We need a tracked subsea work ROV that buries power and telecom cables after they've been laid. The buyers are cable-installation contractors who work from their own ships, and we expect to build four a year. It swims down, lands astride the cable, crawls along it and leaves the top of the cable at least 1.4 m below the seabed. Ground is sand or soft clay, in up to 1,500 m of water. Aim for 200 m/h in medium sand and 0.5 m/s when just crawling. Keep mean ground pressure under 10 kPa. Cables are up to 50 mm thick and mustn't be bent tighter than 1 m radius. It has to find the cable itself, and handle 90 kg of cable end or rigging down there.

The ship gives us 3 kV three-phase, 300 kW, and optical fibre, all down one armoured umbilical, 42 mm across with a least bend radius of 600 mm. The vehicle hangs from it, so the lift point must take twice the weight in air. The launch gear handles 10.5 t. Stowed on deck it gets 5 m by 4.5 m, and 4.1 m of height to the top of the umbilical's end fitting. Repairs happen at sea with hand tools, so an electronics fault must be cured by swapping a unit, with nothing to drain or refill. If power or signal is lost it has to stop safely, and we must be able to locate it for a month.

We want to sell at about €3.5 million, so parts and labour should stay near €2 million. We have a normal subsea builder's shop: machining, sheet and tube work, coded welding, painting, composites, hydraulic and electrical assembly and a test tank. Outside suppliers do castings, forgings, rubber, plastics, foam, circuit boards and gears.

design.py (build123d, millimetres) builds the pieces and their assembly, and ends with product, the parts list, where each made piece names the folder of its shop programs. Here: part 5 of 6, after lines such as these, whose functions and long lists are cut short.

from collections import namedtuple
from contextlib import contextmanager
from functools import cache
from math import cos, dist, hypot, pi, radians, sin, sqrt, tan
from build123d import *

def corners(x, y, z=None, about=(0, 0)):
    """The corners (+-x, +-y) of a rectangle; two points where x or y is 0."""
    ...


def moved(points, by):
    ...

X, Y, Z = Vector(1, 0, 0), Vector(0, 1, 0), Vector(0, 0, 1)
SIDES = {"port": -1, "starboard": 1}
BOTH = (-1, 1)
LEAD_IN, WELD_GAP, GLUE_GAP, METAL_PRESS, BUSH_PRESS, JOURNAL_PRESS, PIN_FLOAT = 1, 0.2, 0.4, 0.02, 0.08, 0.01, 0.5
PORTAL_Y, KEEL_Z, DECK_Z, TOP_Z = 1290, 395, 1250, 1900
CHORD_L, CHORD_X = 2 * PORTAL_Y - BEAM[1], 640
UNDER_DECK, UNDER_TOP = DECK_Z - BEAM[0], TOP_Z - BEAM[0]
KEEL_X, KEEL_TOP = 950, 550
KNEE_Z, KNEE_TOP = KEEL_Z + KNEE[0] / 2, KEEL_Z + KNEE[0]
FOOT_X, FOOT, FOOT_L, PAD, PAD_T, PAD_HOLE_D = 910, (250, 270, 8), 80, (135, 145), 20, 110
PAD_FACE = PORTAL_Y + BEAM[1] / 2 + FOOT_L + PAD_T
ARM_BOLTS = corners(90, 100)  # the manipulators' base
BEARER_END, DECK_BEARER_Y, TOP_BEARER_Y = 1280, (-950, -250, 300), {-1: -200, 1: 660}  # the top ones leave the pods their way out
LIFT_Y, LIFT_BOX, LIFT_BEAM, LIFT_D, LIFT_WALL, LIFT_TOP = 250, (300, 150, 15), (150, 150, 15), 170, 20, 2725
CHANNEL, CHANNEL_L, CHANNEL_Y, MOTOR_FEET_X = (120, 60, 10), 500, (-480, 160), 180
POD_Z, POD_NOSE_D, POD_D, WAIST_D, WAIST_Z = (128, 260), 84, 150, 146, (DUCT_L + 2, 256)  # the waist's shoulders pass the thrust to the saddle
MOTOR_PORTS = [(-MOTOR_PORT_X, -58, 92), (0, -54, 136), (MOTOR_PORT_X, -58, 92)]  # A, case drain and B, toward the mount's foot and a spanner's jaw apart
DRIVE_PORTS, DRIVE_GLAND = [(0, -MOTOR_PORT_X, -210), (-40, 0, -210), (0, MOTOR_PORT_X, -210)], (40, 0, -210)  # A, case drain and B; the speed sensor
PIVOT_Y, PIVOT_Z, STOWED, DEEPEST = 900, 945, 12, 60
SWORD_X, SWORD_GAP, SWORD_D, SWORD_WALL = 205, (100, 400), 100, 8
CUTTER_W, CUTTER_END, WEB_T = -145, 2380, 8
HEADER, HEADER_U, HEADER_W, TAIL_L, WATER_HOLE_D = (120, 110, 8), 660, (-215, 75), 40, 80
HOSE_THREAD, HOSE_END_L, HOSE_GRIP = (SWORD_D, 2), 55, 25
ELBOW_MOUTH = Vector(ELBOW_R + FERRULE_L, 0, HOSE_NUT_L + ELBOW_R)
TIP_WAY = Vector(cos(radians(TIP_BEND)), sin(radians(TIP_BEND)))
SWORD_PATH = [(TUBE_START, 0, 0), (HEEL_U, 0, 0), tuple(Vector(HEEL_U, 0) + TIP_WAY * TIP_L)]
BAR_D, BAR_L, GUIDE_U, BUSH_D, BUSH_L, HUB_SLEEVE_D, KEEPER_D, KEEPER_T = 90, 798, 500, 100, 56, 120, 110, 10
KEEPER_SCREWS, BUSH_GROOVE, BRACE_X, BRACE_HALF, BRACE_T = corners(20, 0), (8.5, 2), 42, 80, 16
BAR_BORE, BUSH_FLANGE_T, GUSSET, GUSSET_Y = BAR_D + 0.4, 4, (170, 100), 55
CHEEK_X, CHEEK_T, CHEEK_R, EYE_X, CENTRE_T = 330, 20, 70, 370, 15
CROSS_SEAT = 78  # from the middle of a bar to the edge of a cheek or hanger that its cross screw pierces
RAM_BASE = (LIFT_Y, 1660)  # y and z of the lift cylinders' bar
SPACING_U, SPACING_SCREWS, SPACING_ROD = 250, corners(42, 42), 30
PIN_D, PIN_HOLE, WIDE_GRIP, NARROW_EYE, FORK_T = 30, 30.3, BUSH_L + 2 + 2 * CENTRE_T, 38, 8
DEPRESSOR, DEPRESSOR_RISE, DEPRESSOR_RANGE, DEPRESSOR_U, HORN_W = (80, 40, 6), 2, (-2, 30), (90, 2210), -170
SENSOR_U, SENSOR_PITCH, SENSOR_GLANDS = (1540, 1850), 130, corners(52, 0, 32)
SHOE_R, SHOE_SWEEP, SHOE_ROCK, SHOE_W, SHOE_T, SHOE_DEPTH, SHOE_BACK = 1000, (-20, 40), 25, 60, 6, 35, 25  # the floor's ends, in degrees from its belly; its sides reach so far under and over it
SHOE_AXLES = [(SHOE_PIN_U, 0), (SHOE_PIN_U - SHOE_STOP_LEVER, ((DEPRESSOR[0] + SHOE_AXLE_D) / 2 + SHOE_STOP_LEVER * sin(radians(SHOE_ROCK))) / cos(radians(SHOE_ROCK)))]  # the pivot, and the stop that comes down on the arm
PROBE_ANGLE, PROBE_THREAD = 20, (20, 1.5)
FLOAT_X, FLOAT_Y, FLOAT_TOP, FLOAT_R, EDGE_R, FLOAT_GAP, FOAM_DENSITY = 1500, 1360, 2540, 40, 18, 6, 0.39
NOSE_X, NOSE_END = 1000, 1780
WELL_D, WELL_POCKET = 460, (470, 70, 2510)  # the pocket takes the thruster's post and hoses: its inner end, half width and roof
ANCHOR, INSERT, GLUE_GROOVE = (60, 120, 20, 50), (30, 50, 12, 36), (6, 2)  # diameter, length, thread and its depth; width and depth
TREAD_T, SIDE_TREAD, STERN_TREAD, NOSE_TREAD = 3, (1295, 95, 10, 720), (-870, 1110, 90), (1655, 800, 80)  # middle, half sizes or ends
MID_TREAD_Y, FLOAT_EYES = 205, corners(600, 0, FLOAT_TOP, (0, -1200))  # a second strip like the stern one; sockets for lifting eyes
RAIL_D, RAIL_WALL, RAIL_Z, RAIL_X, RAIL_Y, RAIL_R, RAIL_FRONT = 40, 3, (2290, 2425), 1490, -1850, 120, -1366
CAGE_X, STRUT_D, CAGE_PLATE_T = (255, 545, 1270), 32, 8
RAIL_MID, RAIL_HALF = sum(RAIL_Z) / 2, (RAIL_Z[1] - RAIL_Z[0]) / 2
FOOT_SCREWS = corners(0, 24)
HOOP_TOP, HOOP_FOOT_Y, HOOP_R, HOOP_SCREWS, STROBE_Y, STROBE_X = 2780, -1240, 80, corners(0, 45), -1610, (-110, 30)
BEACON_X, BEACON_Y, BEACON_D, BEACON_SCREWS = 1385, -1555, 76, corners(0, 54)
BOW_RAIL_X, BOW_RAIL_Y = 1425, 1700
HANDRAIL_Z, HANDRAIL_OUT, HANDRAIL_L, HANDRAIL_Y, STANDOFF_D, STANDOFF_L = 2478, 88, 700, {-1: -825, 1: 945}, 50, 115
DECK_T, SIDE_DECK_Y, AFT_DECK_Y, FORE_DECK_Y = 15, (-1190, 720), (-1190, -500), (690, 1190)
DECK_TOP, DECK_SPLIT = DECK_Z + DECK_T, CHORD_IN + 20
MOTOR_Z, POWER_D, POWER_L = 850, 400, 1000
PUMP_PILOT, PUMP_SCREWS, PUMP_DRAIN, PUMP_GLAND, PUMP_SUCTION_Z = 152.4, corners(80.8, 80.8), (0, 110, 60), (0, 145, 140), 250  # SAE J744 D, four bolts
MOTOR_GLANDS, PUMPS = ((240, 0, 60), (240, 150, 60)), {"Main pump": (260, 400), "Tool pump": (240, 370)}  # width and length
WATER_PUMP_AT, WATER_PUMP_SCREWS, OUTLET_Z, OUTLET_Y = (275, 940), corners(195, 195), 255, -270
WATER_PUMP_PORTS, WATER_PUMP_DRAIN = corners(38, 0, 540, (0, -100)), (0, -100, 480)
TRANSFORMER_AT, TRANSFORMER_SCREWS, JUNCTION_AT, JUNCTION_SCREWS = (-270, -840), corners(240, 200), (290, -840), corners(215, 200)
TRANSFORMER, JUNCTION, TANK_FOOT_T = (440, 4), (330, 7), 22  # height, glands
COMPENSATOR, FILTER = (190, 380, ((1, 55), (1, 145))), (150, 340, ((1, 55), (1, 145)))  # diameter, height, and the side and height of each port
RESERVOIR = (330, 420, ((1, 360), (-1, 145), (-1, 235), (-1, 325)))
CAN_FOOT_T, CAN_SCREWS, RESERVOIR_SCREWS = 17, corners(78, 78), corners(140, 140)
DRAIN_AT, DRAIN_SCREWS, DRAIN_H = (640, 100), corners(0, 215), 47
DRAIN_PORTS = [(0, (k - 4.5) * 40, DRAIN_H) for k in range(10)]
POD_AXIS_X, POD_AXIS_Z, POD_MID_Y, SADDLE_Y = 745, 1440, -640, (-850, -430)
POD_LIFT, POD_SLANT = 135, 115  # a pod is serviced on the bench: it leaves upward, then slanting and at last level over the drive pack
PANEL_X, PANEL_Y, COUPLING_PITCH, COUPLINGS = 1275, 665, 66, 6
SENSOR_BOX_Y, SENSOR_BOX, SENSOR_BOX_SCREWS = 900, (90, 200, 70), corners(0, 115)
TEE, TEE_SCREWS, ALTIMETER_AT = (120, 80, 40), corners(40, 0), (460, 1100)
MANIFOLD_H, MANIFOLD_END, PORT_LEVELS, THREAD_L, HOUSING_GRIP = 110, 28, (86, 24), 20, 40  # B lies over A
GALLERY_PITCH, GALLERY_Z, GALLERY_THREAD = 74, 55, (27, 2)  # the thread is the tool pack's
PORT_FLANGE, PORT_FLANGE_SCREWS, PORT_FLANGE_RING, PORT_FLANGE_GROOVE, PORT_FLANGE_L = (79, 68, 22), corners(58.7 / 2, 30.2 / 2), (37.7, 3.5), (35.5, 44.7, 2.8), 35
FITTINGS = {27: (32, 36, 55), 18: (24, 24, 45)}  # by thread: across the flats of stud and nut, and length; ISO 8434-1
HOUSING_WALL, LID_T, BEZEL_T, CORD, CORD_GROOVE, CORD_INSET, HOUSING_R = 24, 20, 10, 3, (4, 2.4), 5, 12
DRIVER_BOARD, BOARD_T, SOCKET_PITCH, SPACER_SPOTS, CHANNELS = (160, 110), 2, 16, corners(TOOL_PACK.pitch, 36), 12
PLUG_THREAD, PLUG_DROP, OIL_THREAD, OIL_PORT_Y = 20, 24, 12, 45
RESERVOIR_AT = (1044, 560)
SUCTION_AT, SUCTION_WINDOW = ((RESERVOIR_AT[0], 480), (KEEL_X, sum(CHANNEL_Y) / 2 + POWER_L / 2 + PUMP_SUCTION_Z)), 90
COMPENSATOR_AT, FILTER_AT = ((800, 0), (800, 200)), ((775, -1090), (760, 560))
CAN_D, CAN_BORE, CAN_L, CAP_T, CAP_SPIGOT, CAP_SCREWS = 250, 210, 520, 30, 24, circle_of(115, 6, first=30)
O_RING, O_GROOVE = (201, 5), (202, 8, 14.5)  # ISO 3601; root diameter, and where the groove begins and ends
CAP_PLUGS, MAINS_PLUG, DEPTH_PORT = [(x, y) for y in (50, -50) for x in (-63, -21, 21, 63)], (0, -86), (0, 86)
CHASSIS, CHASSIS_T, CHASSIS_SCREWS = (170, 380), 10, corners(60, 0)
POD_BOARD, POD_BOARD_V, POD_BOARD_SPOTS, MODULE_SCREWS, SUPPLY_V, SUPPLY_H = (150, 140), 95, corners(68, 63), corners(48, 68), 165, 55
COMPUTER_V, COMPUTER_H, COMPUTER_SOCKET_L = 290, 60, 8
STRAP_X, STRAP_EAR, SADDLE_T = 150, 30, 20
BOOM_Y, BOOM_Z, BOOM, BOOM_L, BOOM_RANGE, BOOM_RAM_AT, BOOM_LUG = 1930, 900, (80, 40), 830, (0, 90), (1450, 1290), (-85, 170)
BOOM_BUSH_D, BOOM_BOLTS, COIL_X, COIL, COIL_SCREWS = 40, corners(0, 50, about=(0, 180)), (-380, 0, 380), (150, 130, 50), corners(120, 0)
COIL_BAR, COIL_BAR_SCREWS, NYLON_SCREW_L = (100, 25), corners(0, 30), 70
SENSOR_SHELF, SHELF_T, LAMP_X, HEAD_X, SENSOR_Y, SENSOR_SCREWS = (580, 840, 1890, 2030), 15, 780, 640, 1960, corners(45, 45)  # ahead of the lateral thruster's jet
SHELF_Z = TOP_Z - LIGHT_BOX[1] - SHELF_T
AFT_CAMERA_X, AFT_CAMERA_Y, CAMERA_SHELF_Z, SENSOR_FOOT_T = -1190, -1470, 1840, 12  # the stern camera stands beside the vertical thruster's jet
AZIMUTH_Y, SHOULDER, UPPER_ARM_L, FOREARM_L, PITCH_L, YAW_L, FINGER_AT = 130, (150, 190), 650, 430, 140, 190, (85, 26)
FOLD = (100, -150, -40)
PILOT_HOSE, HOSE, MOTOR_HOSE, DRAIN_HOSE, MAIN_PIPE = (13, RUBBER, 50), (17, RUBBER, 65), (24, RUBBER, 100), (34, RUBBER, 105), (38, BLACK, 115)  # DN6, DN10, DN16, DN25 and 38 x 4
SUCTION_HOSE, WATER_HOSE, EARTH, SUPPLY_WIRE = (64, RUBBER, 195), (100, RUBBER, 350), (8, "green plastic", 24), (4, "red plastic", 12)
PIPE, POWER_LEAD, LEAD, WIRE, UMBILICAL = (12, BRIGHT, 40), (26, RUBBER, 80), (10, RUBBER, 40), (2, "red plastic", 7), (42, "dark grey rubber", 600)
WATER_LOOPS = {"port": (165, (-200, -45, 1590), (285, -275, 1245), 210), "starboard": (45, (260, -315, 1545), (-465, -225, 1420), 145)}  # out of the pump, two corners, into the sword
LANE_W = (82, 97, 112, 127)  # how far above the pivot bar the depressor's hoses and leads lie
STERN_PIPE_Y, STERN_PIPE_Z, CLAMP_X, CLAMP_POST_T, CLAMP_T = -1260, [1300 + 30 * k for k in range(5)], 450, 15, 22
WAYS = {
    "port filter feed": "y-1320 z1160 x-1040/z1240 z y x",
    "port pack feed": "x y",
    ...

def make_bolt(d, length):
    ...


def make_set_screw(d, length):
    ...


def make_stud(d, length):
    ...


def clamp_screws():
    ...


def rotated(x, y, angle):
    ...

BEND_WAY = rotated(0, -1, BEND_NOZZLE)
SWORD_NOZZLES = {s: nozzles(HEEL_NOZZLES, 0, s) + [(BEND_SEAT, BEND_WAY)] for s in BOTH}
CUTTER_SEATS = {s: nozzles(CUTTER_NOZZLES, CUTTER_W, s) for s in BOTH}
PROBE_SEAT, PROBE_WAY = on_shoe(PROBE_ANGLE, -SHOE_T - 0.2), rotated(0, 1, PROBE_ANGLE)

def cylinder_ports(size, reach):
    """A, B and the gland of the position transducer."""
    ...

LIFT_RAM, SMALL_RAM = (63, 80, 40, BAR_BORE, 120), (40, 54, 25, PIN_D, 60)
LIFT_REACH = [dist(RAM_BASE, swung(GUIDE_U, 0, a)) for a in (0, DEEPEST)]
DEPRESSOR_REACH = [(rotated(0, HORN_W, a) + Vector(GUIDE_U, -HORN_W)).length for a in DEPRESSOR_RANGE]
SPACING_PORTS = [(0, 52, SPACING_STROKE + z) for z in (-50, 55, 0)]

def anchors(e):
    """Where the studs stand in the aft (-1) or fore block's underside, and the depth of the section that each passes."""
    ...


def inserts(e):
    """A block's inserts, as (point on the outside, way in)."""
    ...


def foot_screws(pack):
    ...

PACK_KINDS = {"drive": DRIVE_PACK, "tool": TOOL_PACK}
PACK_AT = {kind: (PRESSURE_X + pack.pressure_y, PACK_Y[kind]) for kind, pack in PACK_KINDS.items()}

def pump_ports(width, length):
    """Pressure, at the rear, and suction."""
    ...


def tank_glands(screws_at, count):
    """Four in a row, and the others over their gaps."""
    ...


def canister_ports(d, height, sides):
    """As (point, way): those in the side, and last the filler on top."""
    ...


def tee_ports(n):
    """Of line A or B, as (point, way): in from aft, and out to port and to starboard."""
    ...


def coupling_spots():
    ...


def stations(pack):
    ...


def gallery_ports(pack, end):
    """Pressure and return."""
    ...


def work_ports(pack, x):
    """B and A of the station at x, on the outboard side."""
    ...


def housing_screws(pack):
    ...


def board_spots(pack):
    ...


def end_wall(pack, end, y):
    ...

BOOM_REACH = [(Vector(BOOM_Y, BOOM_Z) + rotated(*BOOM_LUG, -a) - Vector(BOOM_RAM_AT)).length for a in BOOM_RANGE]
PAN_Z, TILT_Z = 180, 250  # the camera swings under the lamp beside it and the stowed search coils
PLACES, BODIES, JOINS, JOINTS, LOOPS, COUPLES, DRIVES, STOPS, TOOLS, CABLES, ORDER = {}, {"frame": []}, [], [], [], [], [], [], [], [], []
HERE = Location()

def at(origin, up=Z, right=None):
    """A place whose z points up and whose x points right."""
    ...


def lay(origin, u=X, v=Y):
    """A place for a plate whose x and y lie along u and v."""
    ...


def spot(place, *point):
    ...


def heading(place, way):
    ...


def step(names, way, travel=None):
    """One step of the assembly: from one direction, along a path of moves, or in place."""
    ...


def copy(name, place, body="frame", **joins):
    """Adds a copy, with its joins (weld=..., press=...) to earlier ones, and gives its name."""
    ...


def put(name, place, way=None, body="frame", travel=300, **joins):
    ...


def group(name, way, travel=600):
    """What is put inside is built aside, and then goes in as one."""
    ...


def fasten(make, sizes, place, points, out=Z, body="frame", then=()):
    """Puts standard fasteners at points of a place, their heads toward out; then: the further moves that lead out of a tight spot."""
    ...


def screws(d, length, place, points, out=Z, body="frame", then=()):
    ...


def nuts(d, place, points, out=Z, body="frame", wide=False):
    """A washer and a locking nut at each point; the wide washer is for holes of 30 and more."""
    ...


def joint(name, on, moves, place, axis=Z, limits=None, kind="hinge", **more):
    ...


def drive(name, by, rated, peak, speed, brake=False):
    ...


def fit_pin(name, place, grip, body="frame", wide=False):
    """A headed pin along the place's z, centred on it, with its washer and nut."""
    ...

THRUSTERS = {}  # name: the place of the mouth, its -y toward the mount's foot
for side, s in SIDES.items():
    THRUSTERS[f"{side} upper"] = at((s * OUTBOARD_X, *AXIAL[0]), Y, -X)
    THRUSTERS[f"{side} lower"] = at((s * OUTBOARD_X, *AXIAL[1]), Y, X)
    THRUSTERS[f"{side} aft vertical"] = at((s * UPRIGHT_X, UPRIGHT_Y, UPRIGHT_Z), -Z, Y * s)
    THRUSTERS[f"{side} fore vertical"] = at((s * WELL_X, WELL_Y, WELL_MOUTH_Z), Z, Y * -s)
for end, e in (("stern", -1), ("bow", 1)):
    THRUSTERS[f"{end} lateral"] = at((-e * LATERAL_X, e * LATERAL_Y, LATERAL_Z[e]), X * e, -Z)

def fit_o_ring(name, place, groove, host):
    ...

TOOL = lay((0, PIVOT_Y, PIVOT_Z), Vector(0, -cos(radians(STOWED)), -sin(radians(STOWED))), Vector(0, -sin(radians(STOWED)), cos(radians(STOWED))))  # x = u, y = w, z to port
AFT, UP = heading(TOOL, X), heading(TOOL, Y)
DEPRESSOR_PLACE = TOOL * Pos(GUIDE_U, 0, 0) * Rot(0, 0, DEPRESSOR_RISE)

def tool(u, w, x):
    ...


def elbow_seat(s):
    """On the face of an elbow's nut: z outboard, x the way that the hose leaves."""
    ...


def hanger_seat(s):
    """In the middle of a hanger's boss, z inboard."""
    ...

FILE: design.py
def fit_sword(side):
    s, body = SIDES[side], f"{side} sword"
    place = tool(0, 0, s * SWORD_X)
    add_ = lambda name, where, way, travel=200, **joins: put(name, place * where, way, body, travel, **joins)
    upright = lambda w: at((HEADER_U, w, 0), Y, X)
    header = add_("Header" if s > 0 else "Port header", upright(0), None)
    for k, w in zip(BOTH, HEADER_W):
        add_("Header floor", upright(w + k * WEB_T / 2), UP * k, weld=header)
    add_("Hose tail", at((HEADER_U, CUTTER_W, -s * HEADER[1] / 2), Z * -s), X * s, weld=header)
    tubes = [add_(name, HERE, AFT, weld=header) for name in (("Cutter tube", "Sword tube") if s > 0 else ("Port cutter tube", "Port sword tube"))]
    add_("Sword web", HERE, X, weld=tubes)
    add_("Cutter cap", at((CUTTER_END + WEB_T / 2, CUTTER_W - WELD_GAP, 0), X), -UP, weld=tubes[0])
    add_("Tip gusset", HERE, UP, weld=tubes[1])
    add_("Backwash nozzle", at(SWORD_PATH[-1], TIP_WAY), heading(place, TIP_WAY), weld=tubes[1])
    root = add_("Sword root", HERE, -AFT, weld=header)
    sleeves = {u: add_("Sword sleeve", Pos(u, 0, 0), X, weld=root) for u in (0, GUIDE_U)}
    for k in BOTH:
        add_("Sword brace", Pos(0, 0, k * BRACE_X), X * -k, weld=[*sleeves.values(), header])
    for u, host in sleeves.items():
        for k in BOTH:
            add_("Bar bush", Pos(u, 0, k * BUSH_L / 2), X * -k, 80, press=host)
    fasten(make_set_screw, (8, 12), place, [(u, HUB_SLEEVE_D / 2, k * BUSH_L / 2) for u in sleeves for k in BOTH], Y, body)
    for seat, way in CUTTER_SEATS[s] + SWORD_NOZZLES[s]:
        name, across = ("Heel nozzle", Z) if way == BEND_WAY else ("Jet nozzle", X)
        add_(name, at(seat, way, across), heading(place, way), 30)


def fit_depressor():
    place, body, up = DEPRESSOR_PLACE, "depressor", heading(DEPRESSOR_PLACE, Y)
    pivot, stop = (place * Pos(*p) for p in SHOE_AXLES)
    arm = put("Depressor arm", place * at((0, 0, 0), X, Y), body=body)
    roots = [put("Depressor root", place * Pos(0, 0, k * (DEPRESSOR[1] + FORK_T) / 2), X * -k, body, weld=arm) for k in BOTH]
    hub, boss = put("Depressor hub", place, X, body, weld=roots), put("Shoe boss", pivot, X, body, weld=arm)
    put("Bar bush", place, X, body, press=hub)
    fasten(make_set_screw, (8, 12), place, [(0, HUB_SLEEVE_D / 2, 0)], Y, body)
    put("Shoe bush", pivot, X, body, press=boss)
    put("Shoe axle", pivot, X, "shoe")
    with group("shoe", -up, 300):
        floor = put("Shoe floor", place, body="shoe")
        for k in BOTH:
            put("Depressor fork", place * Pos(0, 0, k * (SHOE_W + SHOE_T) / 2), X * -k, "shoe", weld=floor)
        put("Cable probe", place * at(PROBE_SEAT, PROBE_WAY, rotated(1, 0, PROBE_ANGLE)), heading(place, PROBE_WAY), "shoe", 30)
    bar = put("Shoe axle", stop, up, "shoe")
    for k in BOTH:
        screws(10, 20, place, [(*p, k * (SHOE_W / 2 + SHOE_T)) for p in SHOE_AXLES], Z * k, "shoe")
    joint("shoe", body, "shoe", pivot, Z, (0, SHOE_ROCK), holds_by="load")
    STOPS.extend({"joint": "shoe", "at": angle, "between": [name, arm]} for angle, name in ((0, floor), (SHOE_ROCK, bar)))
    for u in SENSOR_U:
        seat = place * at((u, DEPRESSOR[0] / 2, 0), Y, X)
        put("Cable sensor", seat, UP, body)
        screws(6, 16, seat, corners(SENSOR_PITCH / 2, 0, 8), Z, body)


def fit_ram(name, barrel, rod, base, end, on, moves, reach, way, travel=300):
    """A cylinder between two pins that lie along x; it closes a loop."""
    along, length = (end - base).normalized(), (end - base).length
    pair = [copy(barrel, at(base, along, X), f"{name} cylinder"), copy(rod, at(end, along, X), f"{name} rod")]
    step(pair, way, travel)
    joint(f"{name} cylinder swing", on, f"{name} cylinder", Pos(base), X, (-45, 45))
    joint(f"{name} stroke", f"{name} cylinder", f"{name} rod", at(base, along), Z, [r - length for r in reach], "slide")
    LOOPS.append({"between": [f"{name} rod", moves], "at": end, "axis": X})
    return pair


def fit_keepers(place, body):
    for k in BOTH:
        put("Keeper", place * Pos(0, 0, k * (BAR_L + KEEPER_T) / 2), heading(place, Z * k), body, 40)
        screws(12, 30, place, [(*p, k * (BAR_L / 2 + KEEPER_T)) for p in KEEPER_SCREWS], Z * k, body)


def fit_tool(frame):
    for s in BOTH:
        put("Hanger bush", hanger_seat(s) * Pos(0, 0, BUSH_L / 2 - BUSH_FLANGE_T), X * -s, travel=80, press=frame["boss", s])
    ram_bar = lay((0, *RAM_BASE), Y, Z)
    put("Pivot bar", ram_bar, X, travel=1700)
    screws(12, 50, ram_bar, [(0, -CROSS_SEAT, s * CHEEK_X) for s in BOTH], -Y)
    joint("sword lift", "frame", "carriage", Pos(0, PIVOT_Y, PIVOT_Z), X, (-STOWED, DEEPEST - STOWED))
    with group("jet tool", -Z, 1200):
        put("Pivot bar", tool(GUIDE_U, 0, 0), body="carriage")
        with group("depressor", X):
            fit_depressor()
        for s in BOTH:
            put("Centre plate", tool(0, 0, s * (WIDE_GRIP - CENTRE_T) / 2), X * s, "carriage", 500)
            fasten(make_set_screw, (8, 16), tool(GUIDE_U, BAR_D / 2 + 16, s * (WIDE_GRIP - CENTRE_T) / 2), [(0, 0, 0)], Y, "carriage")
        base, horn = tool(0, HORN_W, 0), tool(GUIDE_U, HORN_W, 0)
        ram = fit_ram("depressor", "Depressor cylinder", "Depressor rod", base.position, horn.position, "carriage", "depressor", DEPRESSOR_REACH, -UP)
        fit_pin("Long pin", base, WIDE_GRIP, "carriage")
        fit_pin("Short pin", horn, BUSH_L, "depressor")
        joint("depressor", "carriage", "depressor", DEPRESSOR_PLACE, Z, DEPRESSOR_RANGE, after={"sword lift": DEEPEST - STOWED})
        drive("depressor", ram, 2000, 2400, 3, True)  # on the pull, at the shortest lever
        for side, s in SIDES.items():
            with group(f"{side} sword", X * s):
                fit_sword(side)
            put("Carriage cheek", tool(0, 0, s * CHEEK_X), X * s, "carriage")
            screws(12, 50, tool(GUIDE_U, -CROSS_SEAT, s * CHEEK_X), [(0, 0, 0)], -Y, "carriage")
            flange, root = (at(tool(SPACING_U, 0, s * x).position, X * s, AFT * -s) for x in (CHEEK_X + CHEEK_T / 2, SWORD_X + CHEEK_T / 2))
            pair = [copy("Spacing cylinder", flange, "carriage"), copy("Spacing rod", root, f"{side} sword")]
            step(pair, X * s, 200)
            screws(10, 35, flange, [(*p, 15) for p in SPACING_SCREWS], Z, "carriage")
            fasten(make_bolt, (16, 45), root, [(0, 0, -CHEEK_T)], -Z, f"{side} sword", then=[X * -s * 35, UP * 300])
            joint(f"{side} sword spacing", "carriage", f"{side} sword", at(tool(GUIDE_U, 0, s * SWORD_X).position, X * s), Z, [(gap + SWORD_D) / 2 - SWORD_X for gap in SWORD_GAP], "slide")
            drive(f"{side} sword spacing", pair, 5000, 6200, 10, True)  # on the pull; its valve is set to 50 bar
    put("Pivot bar", TOOL, X, "carriage", 1700)
    screws(12, 50, TOOL, [(0, -CROSS_SEAT, s * CHEEK_X) for s in BOTH], -Y, "carriage")
    fit_keepers(TOOL, "carriage")
    for side, s in SIDES.items():
        ram = fit_ram(f"{side} lift", "Lift cylinder", "Lift rod", Vector(s * EYE_X, *RAM_BASE), tool(GUIDE_U, 0, s * EYE_X).position, "frame", "carriage", LIFT_REACH, [X * s * 80, Y * -150, Z * -1700])
    drive("sword lift", ram, 19500, 24000, 3, True)  # both cylinders together on one valve, at 140 bar and at their relief's 170; only the starboard one is named
    fit_keepers(ram_bar, "frame")
    fit_keepers(tool(GUIDE_U, 0, 0), "carriage")
    for side, s in SIDES.items():
        put("Hose elbow", elbow_seat(s), X * s, f"{side} sword", 60)

def fit_float():
    top, blocks = FLOAT_TOP + TREAD_T / 2, {}
    for e, name in zip(BOTH, ("Aft float", "Fore float")):
        with group(name.lower(), Z, 900):
            blocks[e] = put(name, HERE)
            for point, way in inserts(e):
                put("Float insert", at(point, -way), -way, travel=INSERT[1] + 10, glue=blocks[e])
            for point, grip in anchors(e):
                put("Float anchor", at(point, -Z), -Z, travel=ANCHOR[1] + 10, glue=blocks[e])
                fasten(make_stud, (20, grip + 80), HERE, [point - Z * (grip + 35)], -Z)
        for point, grip in anchors(e):
            nuts(20, HERE, [point - Z * grip], -Z, wide=True)  # drawn to 40 N m, which the sections' walls bear
        for s in BOTH:
            put("Side tread", Pos(s * SIDE_TREAD[0], e * sum(SIDE_TREAD[2:]) / 2, top), Z, glue=blocks[e])
    put("Stern tread", Pos(0, STERN_TREAD[0], top), Z, glue=blocks[-1])
    put("Stern tread", Pos(0, MID_TREAD_Y, top), Z, glue=blocks[1])
    put("Nose tread", Pos(0, NOSE_TREAD[0], top), Z, glue=blocks[1])


def fit_beacon(name, place):
    put(name, place, Z)
    screws(6, 16, place, [(*p, 8) for p in BEACON_SCREWS])


def fit_rails():
    stations = [s * x for x in CAGE_X for s in BOTH]
    feet = {x: at((x, -FLOAT_Y - CAGE_PLATE_T / 2, RAIL_MID), -Y, X) for x in stations}
    hoop_feet = [Pos(s * CAGE_X[0], HOOP_FOOT_Y, FLOAT_TOP + CAGE_PLATE_T / 2) for s in BOTH]
    with group("stern cage", -Y):
        rails = {1: put("Cage rail", Pos(0, 0, RAIL_MID))}
        rails[-1] = put("Cage rail", lay((0, 0, RAIL_MID), -X, Y), -X, weld=rails[1])
        for x in stations:
            rail = rails[1 if x > 0 else -1]
            put("Cage upright", lay((x, RAIL_Y, RAIL_MID), X, Z), -Y, weld=rail)
            struts = [put("Cage strut", at((x, RAIL_Y, z), Y, X), Y, weld=rail) for z in RAIL_Z]
            put("Rail foot", feet[x], Y, weld=struts)
            if abs(x) == CAGE_X[2]:
                put("Beacon shelf", lay((x / CAGE_X[2] * BEACON_X, BEACON_Y, RAIL_Z[1]), X * (x / CAGE_X[2]), Y), Z, weld=[rail, struts[1]])
        for s in BOTH:
            put("Cage eye", at((s * RAIL_X, RAIL_FRONT - RAIL_D / 2 - RAIL_HALF, RAIL_MID), X), X * s, weld=rails[s])
        hoops = [put("Hoop", lay((s * CAGE_X[0], 0, 0), Y, Z), Z, weld=rails[s]) for s in BOTH]
        for hoop, place in zip(hoops, hoop_feet):
            put("Hoop foot", place, Y, weld=hoop)
        put("Strobe bridge", Pos(0, STROBE_Y, HOOP_TOP), Z, weld=hoops)
    for x, place in feet.items():
        screws(12, 40, place, [(*p, CAGE_PLATE_T / 2) for p in FOOT_SCREWS], then=[X * (-50 if x > 0 else 50), Z * 700])
    for place in hoop_feet:
        screws(12, 40, place, [(*p, CAGE_PLATE_T / 2) for p in HOOP_SCREWS])
    for x in STROBE_X:
        fit_beacon("Strobe", Pos(x, STROBE_Y, HOOP_TOP + CAGE_PLATE_T / 2))
    for side, s in SIDES.items():
        fit_beacon("Acoustic beacon", Pos(s * BEACON_X, BEACON_Y, RAIL_Z[1] + CAGE_PLATE_T / 2))
        ends = [at((s * BOW_RAIL_X, FLOAT_Y + CAGE_PLATE_T / 2, RAIL_MID), Y, -X), at((s * (NOSE_X + CAGE_PLATE_T / 2), BOW_RAIL_Y, RAIL_MID), X * s, Y * s)]
        with group(f"{side} bow rail", X * s):
            first = put("Rail foot", ends[0])
            tubes = [put("Bow rail", lay((0, 0, z), X * s, Y), Y, weld=first) for z in RAIL_Z]
            put("Rail foot", ends[1], X * -s, weld=tubes)
        for place in ends:
            screws(12, 40, place, [(*p, CAGE_PLATE_T / 2) for p in FOOT_SCREWS])
        for e, y in HANDRAIL_Y.items():
            posts = [(s * FLOAT_X, y + k * HANDRAIL_L / 2, HANDRAIL_Z) for k in BOTH]
            with group(f"{side} {'fore' if e > 0 else 'aft'} handrail", X * s):
                bar = put("Handrail", at((s * (FLOAT_X + HANDRAIL_OUT), y, HANDRAIL_Z), Y, X))
                for k, p in zip(BOTH, posts):
                    put("Handrail post", at(p, X * s), Y * k, weld=bar)
            screws(12, 80, HERE, [Vector(p) + X * s * 50 for p in posts], X * s)


PACKS = {(side, kind): lay((s * x, y, DECK_TOP), Y * s, X * -s) for side, s in SIDES.items() for kind, (x, y) in PACK_AT.items()}
PACK_PIECES = {"drive": ("Drive manifold", "Drive fitting", "Drive valve", "Drive spacer", "Drive housing", "Drive seal", "Drive lid", "Drive bezel"),
               "tool": ("Manifold", "Tool fitting", "Valve stack", "Tall spacer", "Valve housing", "Housing seal", "Valve lid", "Lid bezel")}
GALLERY_ENDS = {("drive", -1): ("Main fitting", "Blank flange"), ("drive", 1): ("Hose flange", "Main fitting"),  # on pressure and return, aft (-1) and forward
                ("tool", -1): ("Gallery plug", "Gallery plug"), ("tool", 1): ("Drive fitting", "Drive fitting")}
TEE_PLACE, ALTIMETER = at((0, -LIFT_Y, UNDER_TOP), -Z, -X), at((*ALTIMETER_AT, DECK_Z), -Z, X)
PODS = {side: at((s * POD_AXIS_X, POD_MID_Y, POD_AXIS_Z), Y, -X) for side, s in SIDES.items()}


def fit_decks(frame):
    middle = DECK_Z + DECK_T / 2
    chords = [frame["deck", s] for s in BOTH]
    put("Aft deck", Pos(0, 0, middle), [Z * 120, X * 2200], weld=[*chords, frame["aft"]])
    put("Fore deck", Pos(0, 0, middle), Z, travel=100, weld=[*chords, frame["pivot"]])
    for s in BOTH:
        deck = put("Side deck", lay((0, 0, middle), X * s, Y), [Z * 120, X * s * 1000], weld=[frame["deck", s], *frame["bearers", s]])
        for y in SADDLE_Y:
            put("Pod saddle", lay((s * POD_AXIS_X, y, POD_AXIS_Z), X, Z), X * s, travel=700, weld=deck)
    put("Fill panel", lay((PANEL_X - DECK_T / 2, PANEL_Y, DECK_TOP), Y, Z), X, weld=deck)


def bolt_down(name, x, y, points, d, foot, way, turn=0, over=0):
    """over: the height of a vessel under the top frame, over which its screws follow it in from the side."""
    place = Pos(x, y, DECK_TOP) * Rot(0, 0, turn)
    put(name, place, way, travel=900)
    screws(d, (foot + DECK_T) // 5 * 5, place, [(*p, foot) for p in points], then=[Z * (over + 10), *way] if over else ())


def fit_machinery():
    bolt_down("Transformer", *TRANSFORMER_AT, TRANSFORMER_SCREWS, 12, TANK_FOOT_T, Z)
    bolt_down("Termination box", *JUNCTION_AT, JUNCTION_SCREWS, 12, TANK_FOOT_T, Z)
    put("Tee block", TEE_PLACE, -Y)
    screws(8, 55, TEE_PLACE, [(*p, TEE[2]) for p in TEE_SCREWS])
    for side, s in SIDES.items():
        bolt_down("Water pump", s * WATER_PUMP_AT[0], WATER_PUMP_AT[1], WATER_PUMP_SCREWS, 12, 20, Z)
        put("Hose end", PLACES["Water pump"][-1] * at((0, OUTLET_Y + HOSE_GRIP, OUTLET_Z), -Y), -Y, travel=60)
        motor, span = Pos(s * KEEL_X, sum(CHANNEL_Y) / 2, MOTOR_Z) * Rot(0, 0, 90 - 90 * s), (CHANNEL_Y[1] - CHANNEL_Y[0]) / 2
        sole = KEEL_TOP + CHANNEL[1] - MOTOR_Z
        with group(f"{side} power unit", [Z * 40, X * s * 900]):
            put("Power motor", motor)
            fasten(make_bolt, (16, 60), motor, corners(MOTOR_FEET_X, span, sole + 25))
            for e, name in zip(BOTH, ("Main pump", "Tool pump")):
                face = at(motor.position + Y * e * POWER_L / 2, Y * e, X * -e)
                put(name, face, Y * e)
                screws(20, 55, face, [(*p, 25) for p in PUMP_SCREWS])
        nuts(16, motor, corners(MOTOR_FEET_X, span, sole - CHANNEL[2]), -Z)
        hub = Pos(s * CHORD_X, SENSOR_BOX_Y, DECK_Z)
        put("Sensor hub", hub, X * s)
        screws(8, 16, hub, [(*p, 8) for p in SENSOR_BOX_SCREWS])
        past_panel = [Y * -140, X * s * 900]
        for (x, y), way, turn in zip(FILTER_AT, ([X * s * 260, Y * 170, X * s * 640], past_panel), (-90 * s, 0)):
            bolt_down("Oil filter", s * x, y, CAN_SCREWS, 10, CAN_FOOT_T, way, turn, FILTER[1])
        bolt_down("Reservoir", s * RESERVOIR_AT[0], RESERVOIR_AT[1], RESERVOIR_SCREWS, 10, CAN_FOOT_T, past_panel, 180, RESERVOIR[1])
        bolt_down("Drain block", s * DRAIN_AT[0], DRAIN_AT[1], DRAIN_SCREWS, 10, DRAIN_H, X * s)
        for (x, y), turn in zip(COMPENSATOR_AT, (180, 0)):
            bolt_down("Compensator", s * x, y, CAN_SCREWS, 10, CAN_FOOT_T, [X * s * 900], turn, COMPENSATOR[1])
        for kind in PACK_KINDS:
            fit_valve_pack(side, kind)
        clamp = lay((s * CLAMP_X, STERN_PIPE_Y + PIPE[0] / 2, 0), -Y, Z)
        put("Pipe clamp", clamp, [Y * -40, Z * 200])
        screws(6, 35, clamp, [(CLAMP_T, z, 0) for _, z in clamp_screws()], X, then=[X * s * 40, Z * 200])
    step([copy("Fill coupling", at((PANEL_X, PANEL_Y, DECK_TOP + z), X)) for _, z in coupling_spots()], X, 30)


def fit_studs(names, mouths, d):
    """Couplings or plugs are screwed into the ports of one face, each with an O-ring on its neck."""
    out, seal = heading(mouths[0], Z), "Port seal" if d == GALLERY_THREAD[0] else "Small port seal"
    rings = [copy(seal, mouth) for mouth in mouths]
    step(rings, out, 20)
    step([copy(name, mouth, press=ring_) for name, mouth, ring_ in zip(names, mouths, rings)], out, 30)


def fit_flange(name, mouth):
    out = heading(mouth, Z)
    with group(f"flange {len(PLACES.get('Flange seal', ())) + 1}", out, 30):
        put(name, mouth)
        put("Flange seal", mouth * Pos(0, 0, PORT_FLANGE_GROOVE[2] / 2), -out, travel=10)
    screws(10, 40, mouth, [(*p, PORT_FLANGE[2]) for p in PORT_FLANGE_SCREWS])


def fit_valve_pack(side, kind):
    place, pack, s, top = PACKS[side, kind], PACK_KINDS[kind], SIDES[side], MANIFOLD_H
    block_, coupling, valve, standoff, box, seal, cover, bezel = PACK_PIECES[kind]
    rim, board = top + pack.housing[2], top + pack.spacer
    with group(f"{side} {kind} pack", X * s):
        put(block_, place)
        step([copy(valve, place * Pos(x, 0, top)) for x in stations(pack)], Z, 100)
        screws(pack.screw, pack.grip + 10, place, [(x + i, j, top + pack.grip) for x in stations(pack) for i, j in pack.screws])
        step([copy(standoff, place * Pos(p + Z * top)) for p in board_spots(pack)], Z, 150)
        put("Valve board", place * Pos(0, 0, board) * pack.board, Z)
        screws(4, 8, place, [p + Z * (board + BOARD_T) for p in board_spots(pack)])
        with group(f"{side} {kind} housing", Z):
            put(box, place * Pos(0, 0, top))
            for k, face in zip(BOTH, (top, rim)):
                put(seal, place * Pos(0, 0, face - k * CORD_GROOVE[1] / 2), Z * k, travel=20)
            for name, end, y in [("Bulkhead connector", *plug) for plug in pack.plugs] + [("Relief valve", -s, OIL_PORT_Y)]:
                put(name, place * Pos(0, 0, top) * at(end_wall(pack, end, y), X * end), Y * end * s, travel=40)
        screws(6, HOUSING_GRIP + 15, place, [(*p, top - HOUSING_GRIP) for p in housing_screws(pack)], -Z)
        put(cover, place * Pos(0, 0, rim + LID_T / 2), Z)
        put(bezel, place * Pos(0, 0, rim + LID_T + BEZEL_T / 2), Z)
        screws(6, LID_T + BEZEL_T + 15, place, [(*p, rim + LID_T + BEZEL_T) for p in housing_screws(pack)])
        for end in BOTH:
            names, mouths = GALLERY_ENDS[kind, end], [place * at(p, X * end * s, Z) for p in gallery_ports(pack, end * s)]
            if kind == "drive":
                for name, mouth in zip(names, mouths):
                    fit_flange(name, mouth)
            else:
                fit_studs(names, mouths, GALLERY_THREAD[0])
        mouths = [place * at(p, -Y) for x in stations(pack) for p in work_ports(pack, x)]
        fit_studs([coupling] * len(mouths), mouths, pack.thread[0])
    screws(10, top + 20, place, [(*p, top) for p in foot_screws(pack)])


def fit_pod(side):
    place, s = PODS[side], SIDES[side]
    front, back = place * Pos(0, 0, CAN_L / 2), place * at((0, 0, -CAN_L / 2), -Z, X)
    tray = front * lay((0, 0, -CAP_SPIGOT - CHASSIS_T), X, -Z)
    with group(f"{side} pod", [Z * POD_LIFT, (X * s + Z) * POD_SLANT, X * s * 900]):
        tube = put("Pod tube", place)
        with group(f"{side} pod chassis", Y, 700):
            fit_o_ring("Pod seal", front, O_GROOVE, put("Connector cap", front))
            step([copy("Bulkhead connector", front * Pos(*p, CAP_T)) for p in (*CAP_PLUGS, MAINS_PLUG)] + [copy("Depth sensor", front * Pos(*DEPTH_PORT, CAP_T))], Y, 40)
            with group(f"{side} pod tray", -Y):
                foot = put("Chassis foot", front * Pos(0, 0, -CAP_SPIGOT - CHASSIS_T / 2))
                put("Chassis", tray, -Y, weld=foot)
            screws(6, 20, front, [(x, y + 15, -CAP_SPIGOT - CHASSIS_T) for x, y in CHASSIS_SCREWS], -Z)
            deck, under = tray * Pos(0, 0, CHASSIS_T / 2), tray * at((0, SUPPLY_V, -CHASSIS_T / 2), -Z, X)
            put("Power supply", under, -Z)
            screws(4, 12, under, [(*p, 3) for p in MODULE_SCREWS])
            put("Computer", deck * Pos(0, COMPUTER_V, 0), Z)
            screws(4, 12, deck, [(*p, 3) for p in moved(MODULE_SCREWS, (0, COMPUTER_V))])
            disc = tray * at((0, CHASSIS[1] + CHASSIS_T / 2, 0), Y, X)
            put("Chassis disc", disc, -Y)
            screws(5, 20, disc, [(*p, CHASSIS_T / 2) for p in CHASSIS_SCREWS])
            spots = moved(POD_BOARD_SPOTS, (0, POD_BOARD_V))
            step([copy("Short spacer", deck * Pos(*p, 0)) for p in spots], Z, 30)
            put("Switch board", deck * Pos(0, POD_BOARD_V, 12), Z)
            screws(4, 8, deck, [(*p, 12 + BOARD_T) for p in spots])
        with group(f"{side} pod end", -Y, 120):
            fit_o_ring("Pod seal", back, O_GROOVE, put("Blind cap", back))
            put("Pod anode", back * Pos(0, 0, CAP_T), -Y)
            screws(8, 25, back, [(0, 0, CAP_T + 10)])
        for cap in (front, back):
            screws(8, 45, cap, [(*p, CAP_T) for p in CAP_SCREWS])
    for y in SADDLE_Y:
        strap = lay((s * POD_AXIS_X, y, POD_AXIS_Z), X, Z)
        put("Pod strap", strap, [Z * POD_LIFT, X * s * 900], clamp=tube)
        screws(10, 50, strap, corners(STRAP_X, 0, 0, (0, STRAP_EAR)), Y)


def fit_bow_brackets(frame):
    for s in BOTH:
        put("Boom bracket", lay((s * (WIDE_GRIP - CENTRE_T) / 2, 0, 0), Y, Z), Y, weld=frame[1]["deck"])
        put("Sensor shelf", lay((0, 0, SHELF_Z + SHELF_T / 2), X * s, Y), Y, weld=frame["nose", s])
    put("Camera shelf", Pos(AFT_CAMERA_X, AFT_CAMERA_Y, CAMERA_SHELF_Z), -X, weld=frame[-1]["top"])


COIL_SEAT = at((0, BOOM_Y + BOOM[0] / 2, BOOM_Z + BOOM_L), Y, X)


def fit_boom():
    pivot, body = lay((0, BOOM_Y, BOOM_Z), Y, Z), "boom"
    nylon = lambda points, z: step([copy("Nylon screw", COIL_SEAT * Pos(*p, z), body) for p in points], Y, NYLON_SCREW_L + 10)
    with group("boom", Y):
        arm = put("Boom arm", at(pivot.position, Z, Y), body=body)
        lugs = [put("Boom lug", pivot * Pos(0, 0, k * (BOOM[1] + FORK_T) / 2), X * k, body) for k in BOTH]
        put("Boom bush", pivot, X, body, press=[arm, *lugs])
        fasten(make_bolt, (16, 80), pivot, [(*p, BUSH_L / 2) for p in BOOM_BOLTS], Z, body)
        nuts(16, pivot, [(*p, -BUSH_L / 2) for p in BOOM_BOLTS], -Z, body)
        put("Coil bar", COIL_SEAT, Y, body)
        nylon(COIL_BAR_SCREWS, COIL_BAR[1])
        for x in COIL_X:
            put("Search coil", COIL_SEAT * Pos(x, 0, COIL_BAR[1]), Y, body)
            nylon(moved(COIL_SCREWS, (x, 0)), COIL_BAR[1] + COIL[2])
    fit_pin("Long pin", pivot, WIDE_GRIP)
    base, lug = lay((0, *BOOM_RAM_AT), Y, Z), pivot * Pos(*BOOM_LUG, 0)
    ram = fit_ram("boom", "Boom cylinder", "Boom rod", base.position, lug.position, "frame", body, BOOM_REACH, Z, 120)
    fit_pin("Long pin", base, WIDE_GRIP)
    fit_pin("Short pin", lug, BUSH_L, body)
    joint("detector boom", "frame", body, pivot, -Z, BOOM_RANGE)
    drive("detector boom", ram, 1400, 1700, 10, True)  # on the pull, at the shortest lever


def hanging(x):
    return at((x, SENSOR_Y, SHELF_Z), -Z, -X)


AFT_CAMERA = at((AFT_CAMERA_X, AFT_CAMERA_Y, CAMERA_SHELF_Z + SHELF_T / 2), Z, -X)


def fit_sensors():
    head = hanging(HEAD_X)
    units = [copy("Pan base", head), copy("Pan head", head, "camera pan"), copy("Tilt camera", head, "camera tilt")]
    step(units, Y, 300)
    joint("camera pan", "frame", "camera pan", head * Pos(0, 0, PAN_Z - 20), Z, (-90, 90))
    joint("camera tilt", "camera pan", "camera tilt", head * Pos(0, 0, TILT_Z), X, (-45, 45))
    drive("camera pan", units[:2], 40, 55, 20, True)
    drive("camera tilt", units[1:], 40, 55, 20, True)
    for p in SENSOR_SCREWS:
        screws(8, 25, head, [(*p, SENSOR_FOOT_T)])
    for name, place in (("Sonar", hanging(-HEAD_X)), ("Lamp", hanging(-LAMP_X)), ("Lamp", hanging(LAMP_X)), ("Stern camera", AFT_CAMERA), ("Altimeter", ALTIMETER)):
        put(name, place, {"Stern camera": -X, "Altimeter": -Z}.get(name, Y))
        screws(8, 25, place, [(*p, SENSOR_FOOT_T) for p in SENSOR_SCREWS])


def fit_manipulator(side):
    base = Pos(SIDES[side] * FOOT_X, PAD_FACE, KNEE_Z)
    links, place, on = [copy("Arm base", base)], base, "frame"
    for name, link, move, axis, limits, rated, speed in (
            ("azimuth", "Arm turret", Pos(0, AZIMUTH_Y, 0), Z, (-60, 60), 1200, 30),
            ("shoulder", "Upper arm", Pos(0, *SHOULDER) * Rot(FOLD[0], 0, 0), X, (-120, 0), 2200, 30),
            ("elbow", "Forearm", Pos(0, UPPER_ARM_L, 0) * Rot(FOLD[1], 0, 0), X, (0, 150), 1300, 30),
            ("wrist pitch", "Pitch link", Pos(0, FOREARM_L, 0) * Rot(FOLD[2], 0, 0), X, (-20, 100), 650, 40),
            ("wrist yaw", "Yaw link", Pos(0, PITCH_L, 0), Z, (-60, 60), 500, 40),
            ("wrist roll", "Gripper", Pos(0, YAW_L, 0), Y, None, 170, 180),
            ("jaw", "Finger", Pos(0, *FINGER_AT), X, (0, 50), 400, 45)):
        place, body = place * move, f"{side} {link.lower()}"
        links.append(copy(link, place, body))
        joint(f"{side} {name}", on, body, place, axis, limits)
        drive(f"{side} {name}", links[-2:], rated, round(1.25 * rated), speed, True)
        on = body
    step(links, Y, 600)
    screws(16, 45, base, [(x, 25, z) for x, z in ARM_BOLTS], Y)
    TOOLS.append({"on": links[-2], "at": spot(place, 0, 100, -FINGER_AT[1]), "payload_kg": 90})


def port(place, point, way, body="frame"):
    """Where a hose or lead leaves a piece, and which way."""
    return body, spot(place, *point), heading(place, way)


def lay_cable(kind, points):
    """Draws a cable along (body, point) corners, each rounded to the cable's bend radius or to its own."""
    d, finish, radius = kind
    ways = [(b[1] - a[1]).normalized() for a, b in zip(points, points[1:])]
    through = [[*points[0], ways[0]]]
    for (body, corner, *own), (beyond, *_), way, onward in zip(points[1:], points[2:], ways, ways[1:]):
        if setback := round(max([radius, *own]) * tan(radians(way.get_angle(onward) / 2))):
            if (corner - way * setback - through[-1][1]).length > 2:
                through.append([body or through[-1][0], corner - way * setback, way])
            through.append([body or beyond, corner + onward * setback, onward])
    if (points[-1][1] - through[-1][1]).length < 2:
        through.pop()
    CABLES.append({"d": d, "finish": finish, "through": through + [[*points[-1], ways[-1]]]})


def run(name, kind, start, end, *slack):
    """A cable that is strapped along the frame by its way, and then hangs free by the corners in slack; it flexes at the corner that has no body."""
    tail, points = [*slack, end[:2]], [start[:2]]
    for word in WAYS[name].split():
        corner = list(points[-1][1])
        for move in word.split("/"):
            axis = "xyz".index(move[0])
            corner[axis] = float(move[1:]) if move[1:] else tuple(tail[0][1])[axis]
        points.append(("frame", Vector(corner)))
    lay_cable(kind, points[:-1] + tail)


def off(where, by):
    return where[1] + where[2] * by


def over_pivot(lane):
    """From under the fore deck, in a bight round the front of the jet tool's pivot; four lanes lie one above another."""
    corner = tool(-210 + 22 * lane, LANE_W[lane], 0).position
    return [*[("frame", Vector(x, corner.Y, DECK_Z - 30)) for x in (-150, 0)], (None, corner, 80)]


def rams(side):
    """The cylinders that one side serves: for each, A, B and the transducer, every one as its end and the corners of its slack."""
    k = side == "starboard"
    ends = lambda name, n, size, reach, body: [port(PLACES[name][n], p, Y, body) for p in cylinder_ports(size, reach)]
    found = {
        # Across the axis of the jet tool's pivot, where they only bend
        f"{side} spacing": [(end, ("frame", Vector(end[1].X, PIVOT_Y + 160, PIVOT_Z)), (None, Vector(end[1].X, PIVOT_Y, PIVOT_Z), 400), (end[0], off(end, 90)))
                            for end in (port(PLACES["Spacing cylinder"][k], p, Y, "carriage") for p in SPACING_PORTS)],
        f"{side} lift": [(end, ("frame", off(end, out) + Z * 160), (None, off(end, out), 85))
                         for end, out in zip(ends("Lift cylinder", k, LIFT_RAM, LIFT_REACH, f"{side} lift cylinder"), (105, 140, 135))]}
    if not k:
        found["depressor"] = [(end, *over_pivot(lane), (end[0], off(end, LANE_W[lane] - HORN_W - SMALL_RAM[1] / 2 - 20)))
                              for end, lane in zip(ends("Depressor cylinder", 0, SMALL_RAM, DEPRESSOR_REACH, "depressor cylinder"), (0, 2, 1))]
        found["boom"] = [(end, ("frame", Vector(0, PORTAL_Y, off(end, out).Z)), (None, off(end, out), 140))
                         for end, out in zip(ends("Boom cylinder", 0, SMALL_RAM, BOOM_REACH, "boom cylinder"), (200, 220, 220))]
    return found


def pack_wall(side, kind, end, y=0, out=44):
    """On a housing's end wall, or the plug that stands so far out of it."""
    x, y, z = end_wall(PACK_KINDS[kind], end, y)
    return port(PACKS[side, kind], (x + end * out, y, MANIFOLD_H + z), X * end)


def tank_ports(name):
    screws_at, (_, count) = (TRANSFORMER_SCREWS, TRANSFORMER) if name == "Transformer" else (JUNCTION_SCREWS, JUNCTION)
    return [port(PLACES[name][0], p, Y) for p in tank_glands(screws_at, count)]

def fit_hoses(side):
    s, k, ram = SIDES[side], side == "starboard", rams(side)
    across = "starboard" if s < 0 else "port"
    cans = lambda name, size, n: [port(PLACES[name][n], *p) for p in canister_ports(*size)]
    reservoir, (main_filter, jet_filter) = cans("Reservoir", RESERVOIR, k), (cans("Oil filter", FILTER, 2 * k + n) for n in range(2))
    (main_out, main_in), (tool_out, tool_in) = ([port(PLACES[name][k], p, way) for p, way in zip(pump_ports(*size), (Z, Y))] for name, size in PUMPS.items())
    jet = [port(PLACES["Water pump"][k], p, -Y) for p in WATER_PUMP_PORTS]

    def gallery(kind, end, n):
        """Pressure (0) or return at a pack's aft (-1) or forward end."""
        out = PORT_FLANGE_L if kind == "drive" else FITTINGS[GALLERY_THREAD[0]][2]
        return port(PACKS[side, kind], Vector(gallery_ports(PACK_KINDS[kind], end * s)[n]) + X * end * s * out, X * end * s)

    # Mains: one pump feeds both valve packs, the other the water pump's motor alone; each has its filter. Every pipe has a bend that takes up its misfit
    for name, start, end in (("filter feed", main_out, main_filter[1]), ("pack feed", main_filter[0], gallery("drive", -1, 0)), ("pack return", gallery("drive", 1, 1), reservoir[0]),
                             ("jet filter feed", tool_out, jet_filter[0]), ("jet feed", jet_filter[1], jet[k]), ("jet return", reservoir[1], jet[1 - k])):
        run(f"{side} {name}", MAIN_PIPE, start, end)
    run(f"{side} tool feed", MOTOR_HOSE, gallery("drive", 1, 0), gallery("tool", 1, 0))
    run(f"{side} tool return", MOTOR_HOSE, gallery("tool", 1, 1), reservoir[3])

    # Suction: from the foot of the reservoir through the deck; the main pump's hose runs aft between the motor and the bearers
    (x, y), bend = SUCTION_AT[0], SUCTION_HOSE[2]
    below = lambda y, drop: Vector(s * x, y, DECK_TOP - drop)
    lay_cable(SUCTION_HOSE, [("frame", p) for p in (below(y, 0), below(y, bend), below(DECK_BEARER_Y[1] - 80, bend), off(main_in, bend) + Y * 250, off(main_in, bend), main_in[1])])
    lay_cable(SUCTION_HOSE, [("frame", Vector(s * SUCTION_AT[1][0], SUCTION_AT[1][1], DECK_TOP)), tool_in[:2]])

    # Case drains: every oil motor and oil pump to the drain block, and that to the reservoir; in cold oil they hold back 0.5 bar
    drains = [port(PLACES["Drain block"][k], p, Z) for p in DRAIN_PORTS]
    drain = lambda name, kind, end, *slack: run(f"{name} drain", kind, drains.pop(0), end, *slack)
    run(f"{side} drain return", DRAIN_HOSE, drains.pop(), reservoir[2])

    def station(kind, n):
        pack = PACK_KINDS[kind]
        return [port(PACKS[side, kind], Vector(p) - Y * FITTINGS[pack.thread[0]][2], -Y) for p in work_ports(pack, stations(pack)[::s][n])]

    def pair(name, kind, starts, ends):
        for line, start, end in zip("AB", starts, ends):
            run(f"{name} {line}", kind, start, *end)

    def thruster(name, n):
        a, case, b = (port(THRUSTERS[name], Vector(p) + Z * POD_Z[1], -Y) for p in MOTOR_PORTS)

        def down_pocket(end):
            """From a well, the hoses drop under the roof of the float's pocket, cross the post and go down behind it."""
            x, level = s * (WELL_POCKET[0] + 60), WELL_POCKET[2] - 25
            bends = [Vector(x, end[1].Y, TOP_Z - 120), Vector(x, end[1].Y, level), Vector(off(end, 140).X, end[1].Y, level), off(end, 35)]
            return [("frame", p) for p in bends] if "fore" in name else ()

        pair(f"{name} thruster", MOTOR_HOSE, station("drive", n), [(end, *down_pocket(end)) for end in (a, b)])
        drain(f"{name} thruster", HOSE, case, *down_pocket(case))

    # Drive pack, from aft: three thrusters, the track, and two more thrusters
    a, case, b = (port(PLACES["Final drive"][k], p, -Z) for p in DRIVE_PORTS)
    pair(f"{side} track", MOTOR_HOSE, station("drive", 3), [(a,), (b,)])
    drain(f"{side} final drive", HOSE, case)
    for n, name in ((0, f"{side} upper"), (1, f"{side} lower"), (2, f"{side} aft vertical"), (4, "stern lateral" if k else "bow lateral"), (5, f"{side} fore vertical")):
        thruster(name, n)
    for name, point, way in (("Main pump", PUMP_DRAIN, Y), ("Tool pump", PUMP_DRAIN, Y), ("Water pump", WATER_PUMP_DRAIN, -Y)):
        drain(f"{side} {name.lower()}", MOTOR_HOSE, port(PLACES[name][k], point, way))

    # Tool pack. Both lift cylinders hang on one valve, through the tee block, so that neither can hold against the other
    tee = [[port(TEE_PLACE, *p) for p in tee_ports(n)] for n in range(2)]
    pair(f"{side} lift", HOSE, [line[2 - k] for line in tee], ram[f"{side} lift"])
    pair(f"{side} spacing", PILOT_HOSE, station("tool", 1), ram[f"{side} spacing"])
    pair(f"{side} manipulator", HOSE, station("tool", 2), [(port(PLACES["Arm base"][k], p, Z),) for p in corners(60, 0, 125, (0, 12))])
    if k:
        pair("lift", HOSE, station("tool", 0), [line[:1] for line in tee])
        pair("pan and tilt", PILOT_HOSE, station("tool", 3), [(port(hanging(HEAD_X), (x, -40, 45), -Y),) for x in (-22, 22)])
    else:
        pair("depressor", PILOT_HOSE, station("tool", 0), ram["depressor"])
        pair("boom", PILOT_HOSE, station("tool", 3), ram["boom"])

    # Stainless pipes: from the fill panel to each oil vessel. One compensator keeps the clean oil of the 3 kV motor and of a tank across the stern, the other that of the valve housings
    clean, dirty = (cans("Compensator", COMPENSATOR, 2 * k + n) for n in range(2))
    for n, vessel in enumerate((reservoir, clean, dirty)):
        run(f"{side} fill {n + 1}", PIPE, port(PLACES["Fill coupling"][3 * k + n], (0, 0, -DECK_T), -Z), vessel[-1])
    run(f"{side} motor oil", PIPE, clean[0], port(PLACES["Power motor"][k], MOTOR_GLANDS[1], X))
    run(f"{across} tank oil", PIPE, clean[1], tank_ports("Transformer")[0] if k else tank_ports("Termination box")[3])
    for kind, start in zip(PACK_KINDS, dirty):
        run(f"{side} {kind} pack oil", PIPE, start, pack_wall(side, kind, s, OIL_PORT_Y, 0))

    # The jetting hose loops aft and across to the other side's sword, which gives it slack for the whole swing
    out, high, low, rise = WATER_LOOPS[side]
    outlet, tail = port(PLACES["Water pump"][k], (0, OUTLET_Y + HOSE_GRIP - HOSE_END_L, OUTLET_Z), -Y), port(elbow_seat(-s), ELBOW_MOUTH, X, f"{across} sword")
    lay_cable(WATER_HOSE, [outlet[:2], ("frame", off(outlet, out)), ("frame", Vector(high)), (None, Vector(low)), (tail[0], off(tail, rise)), tail[:2]])
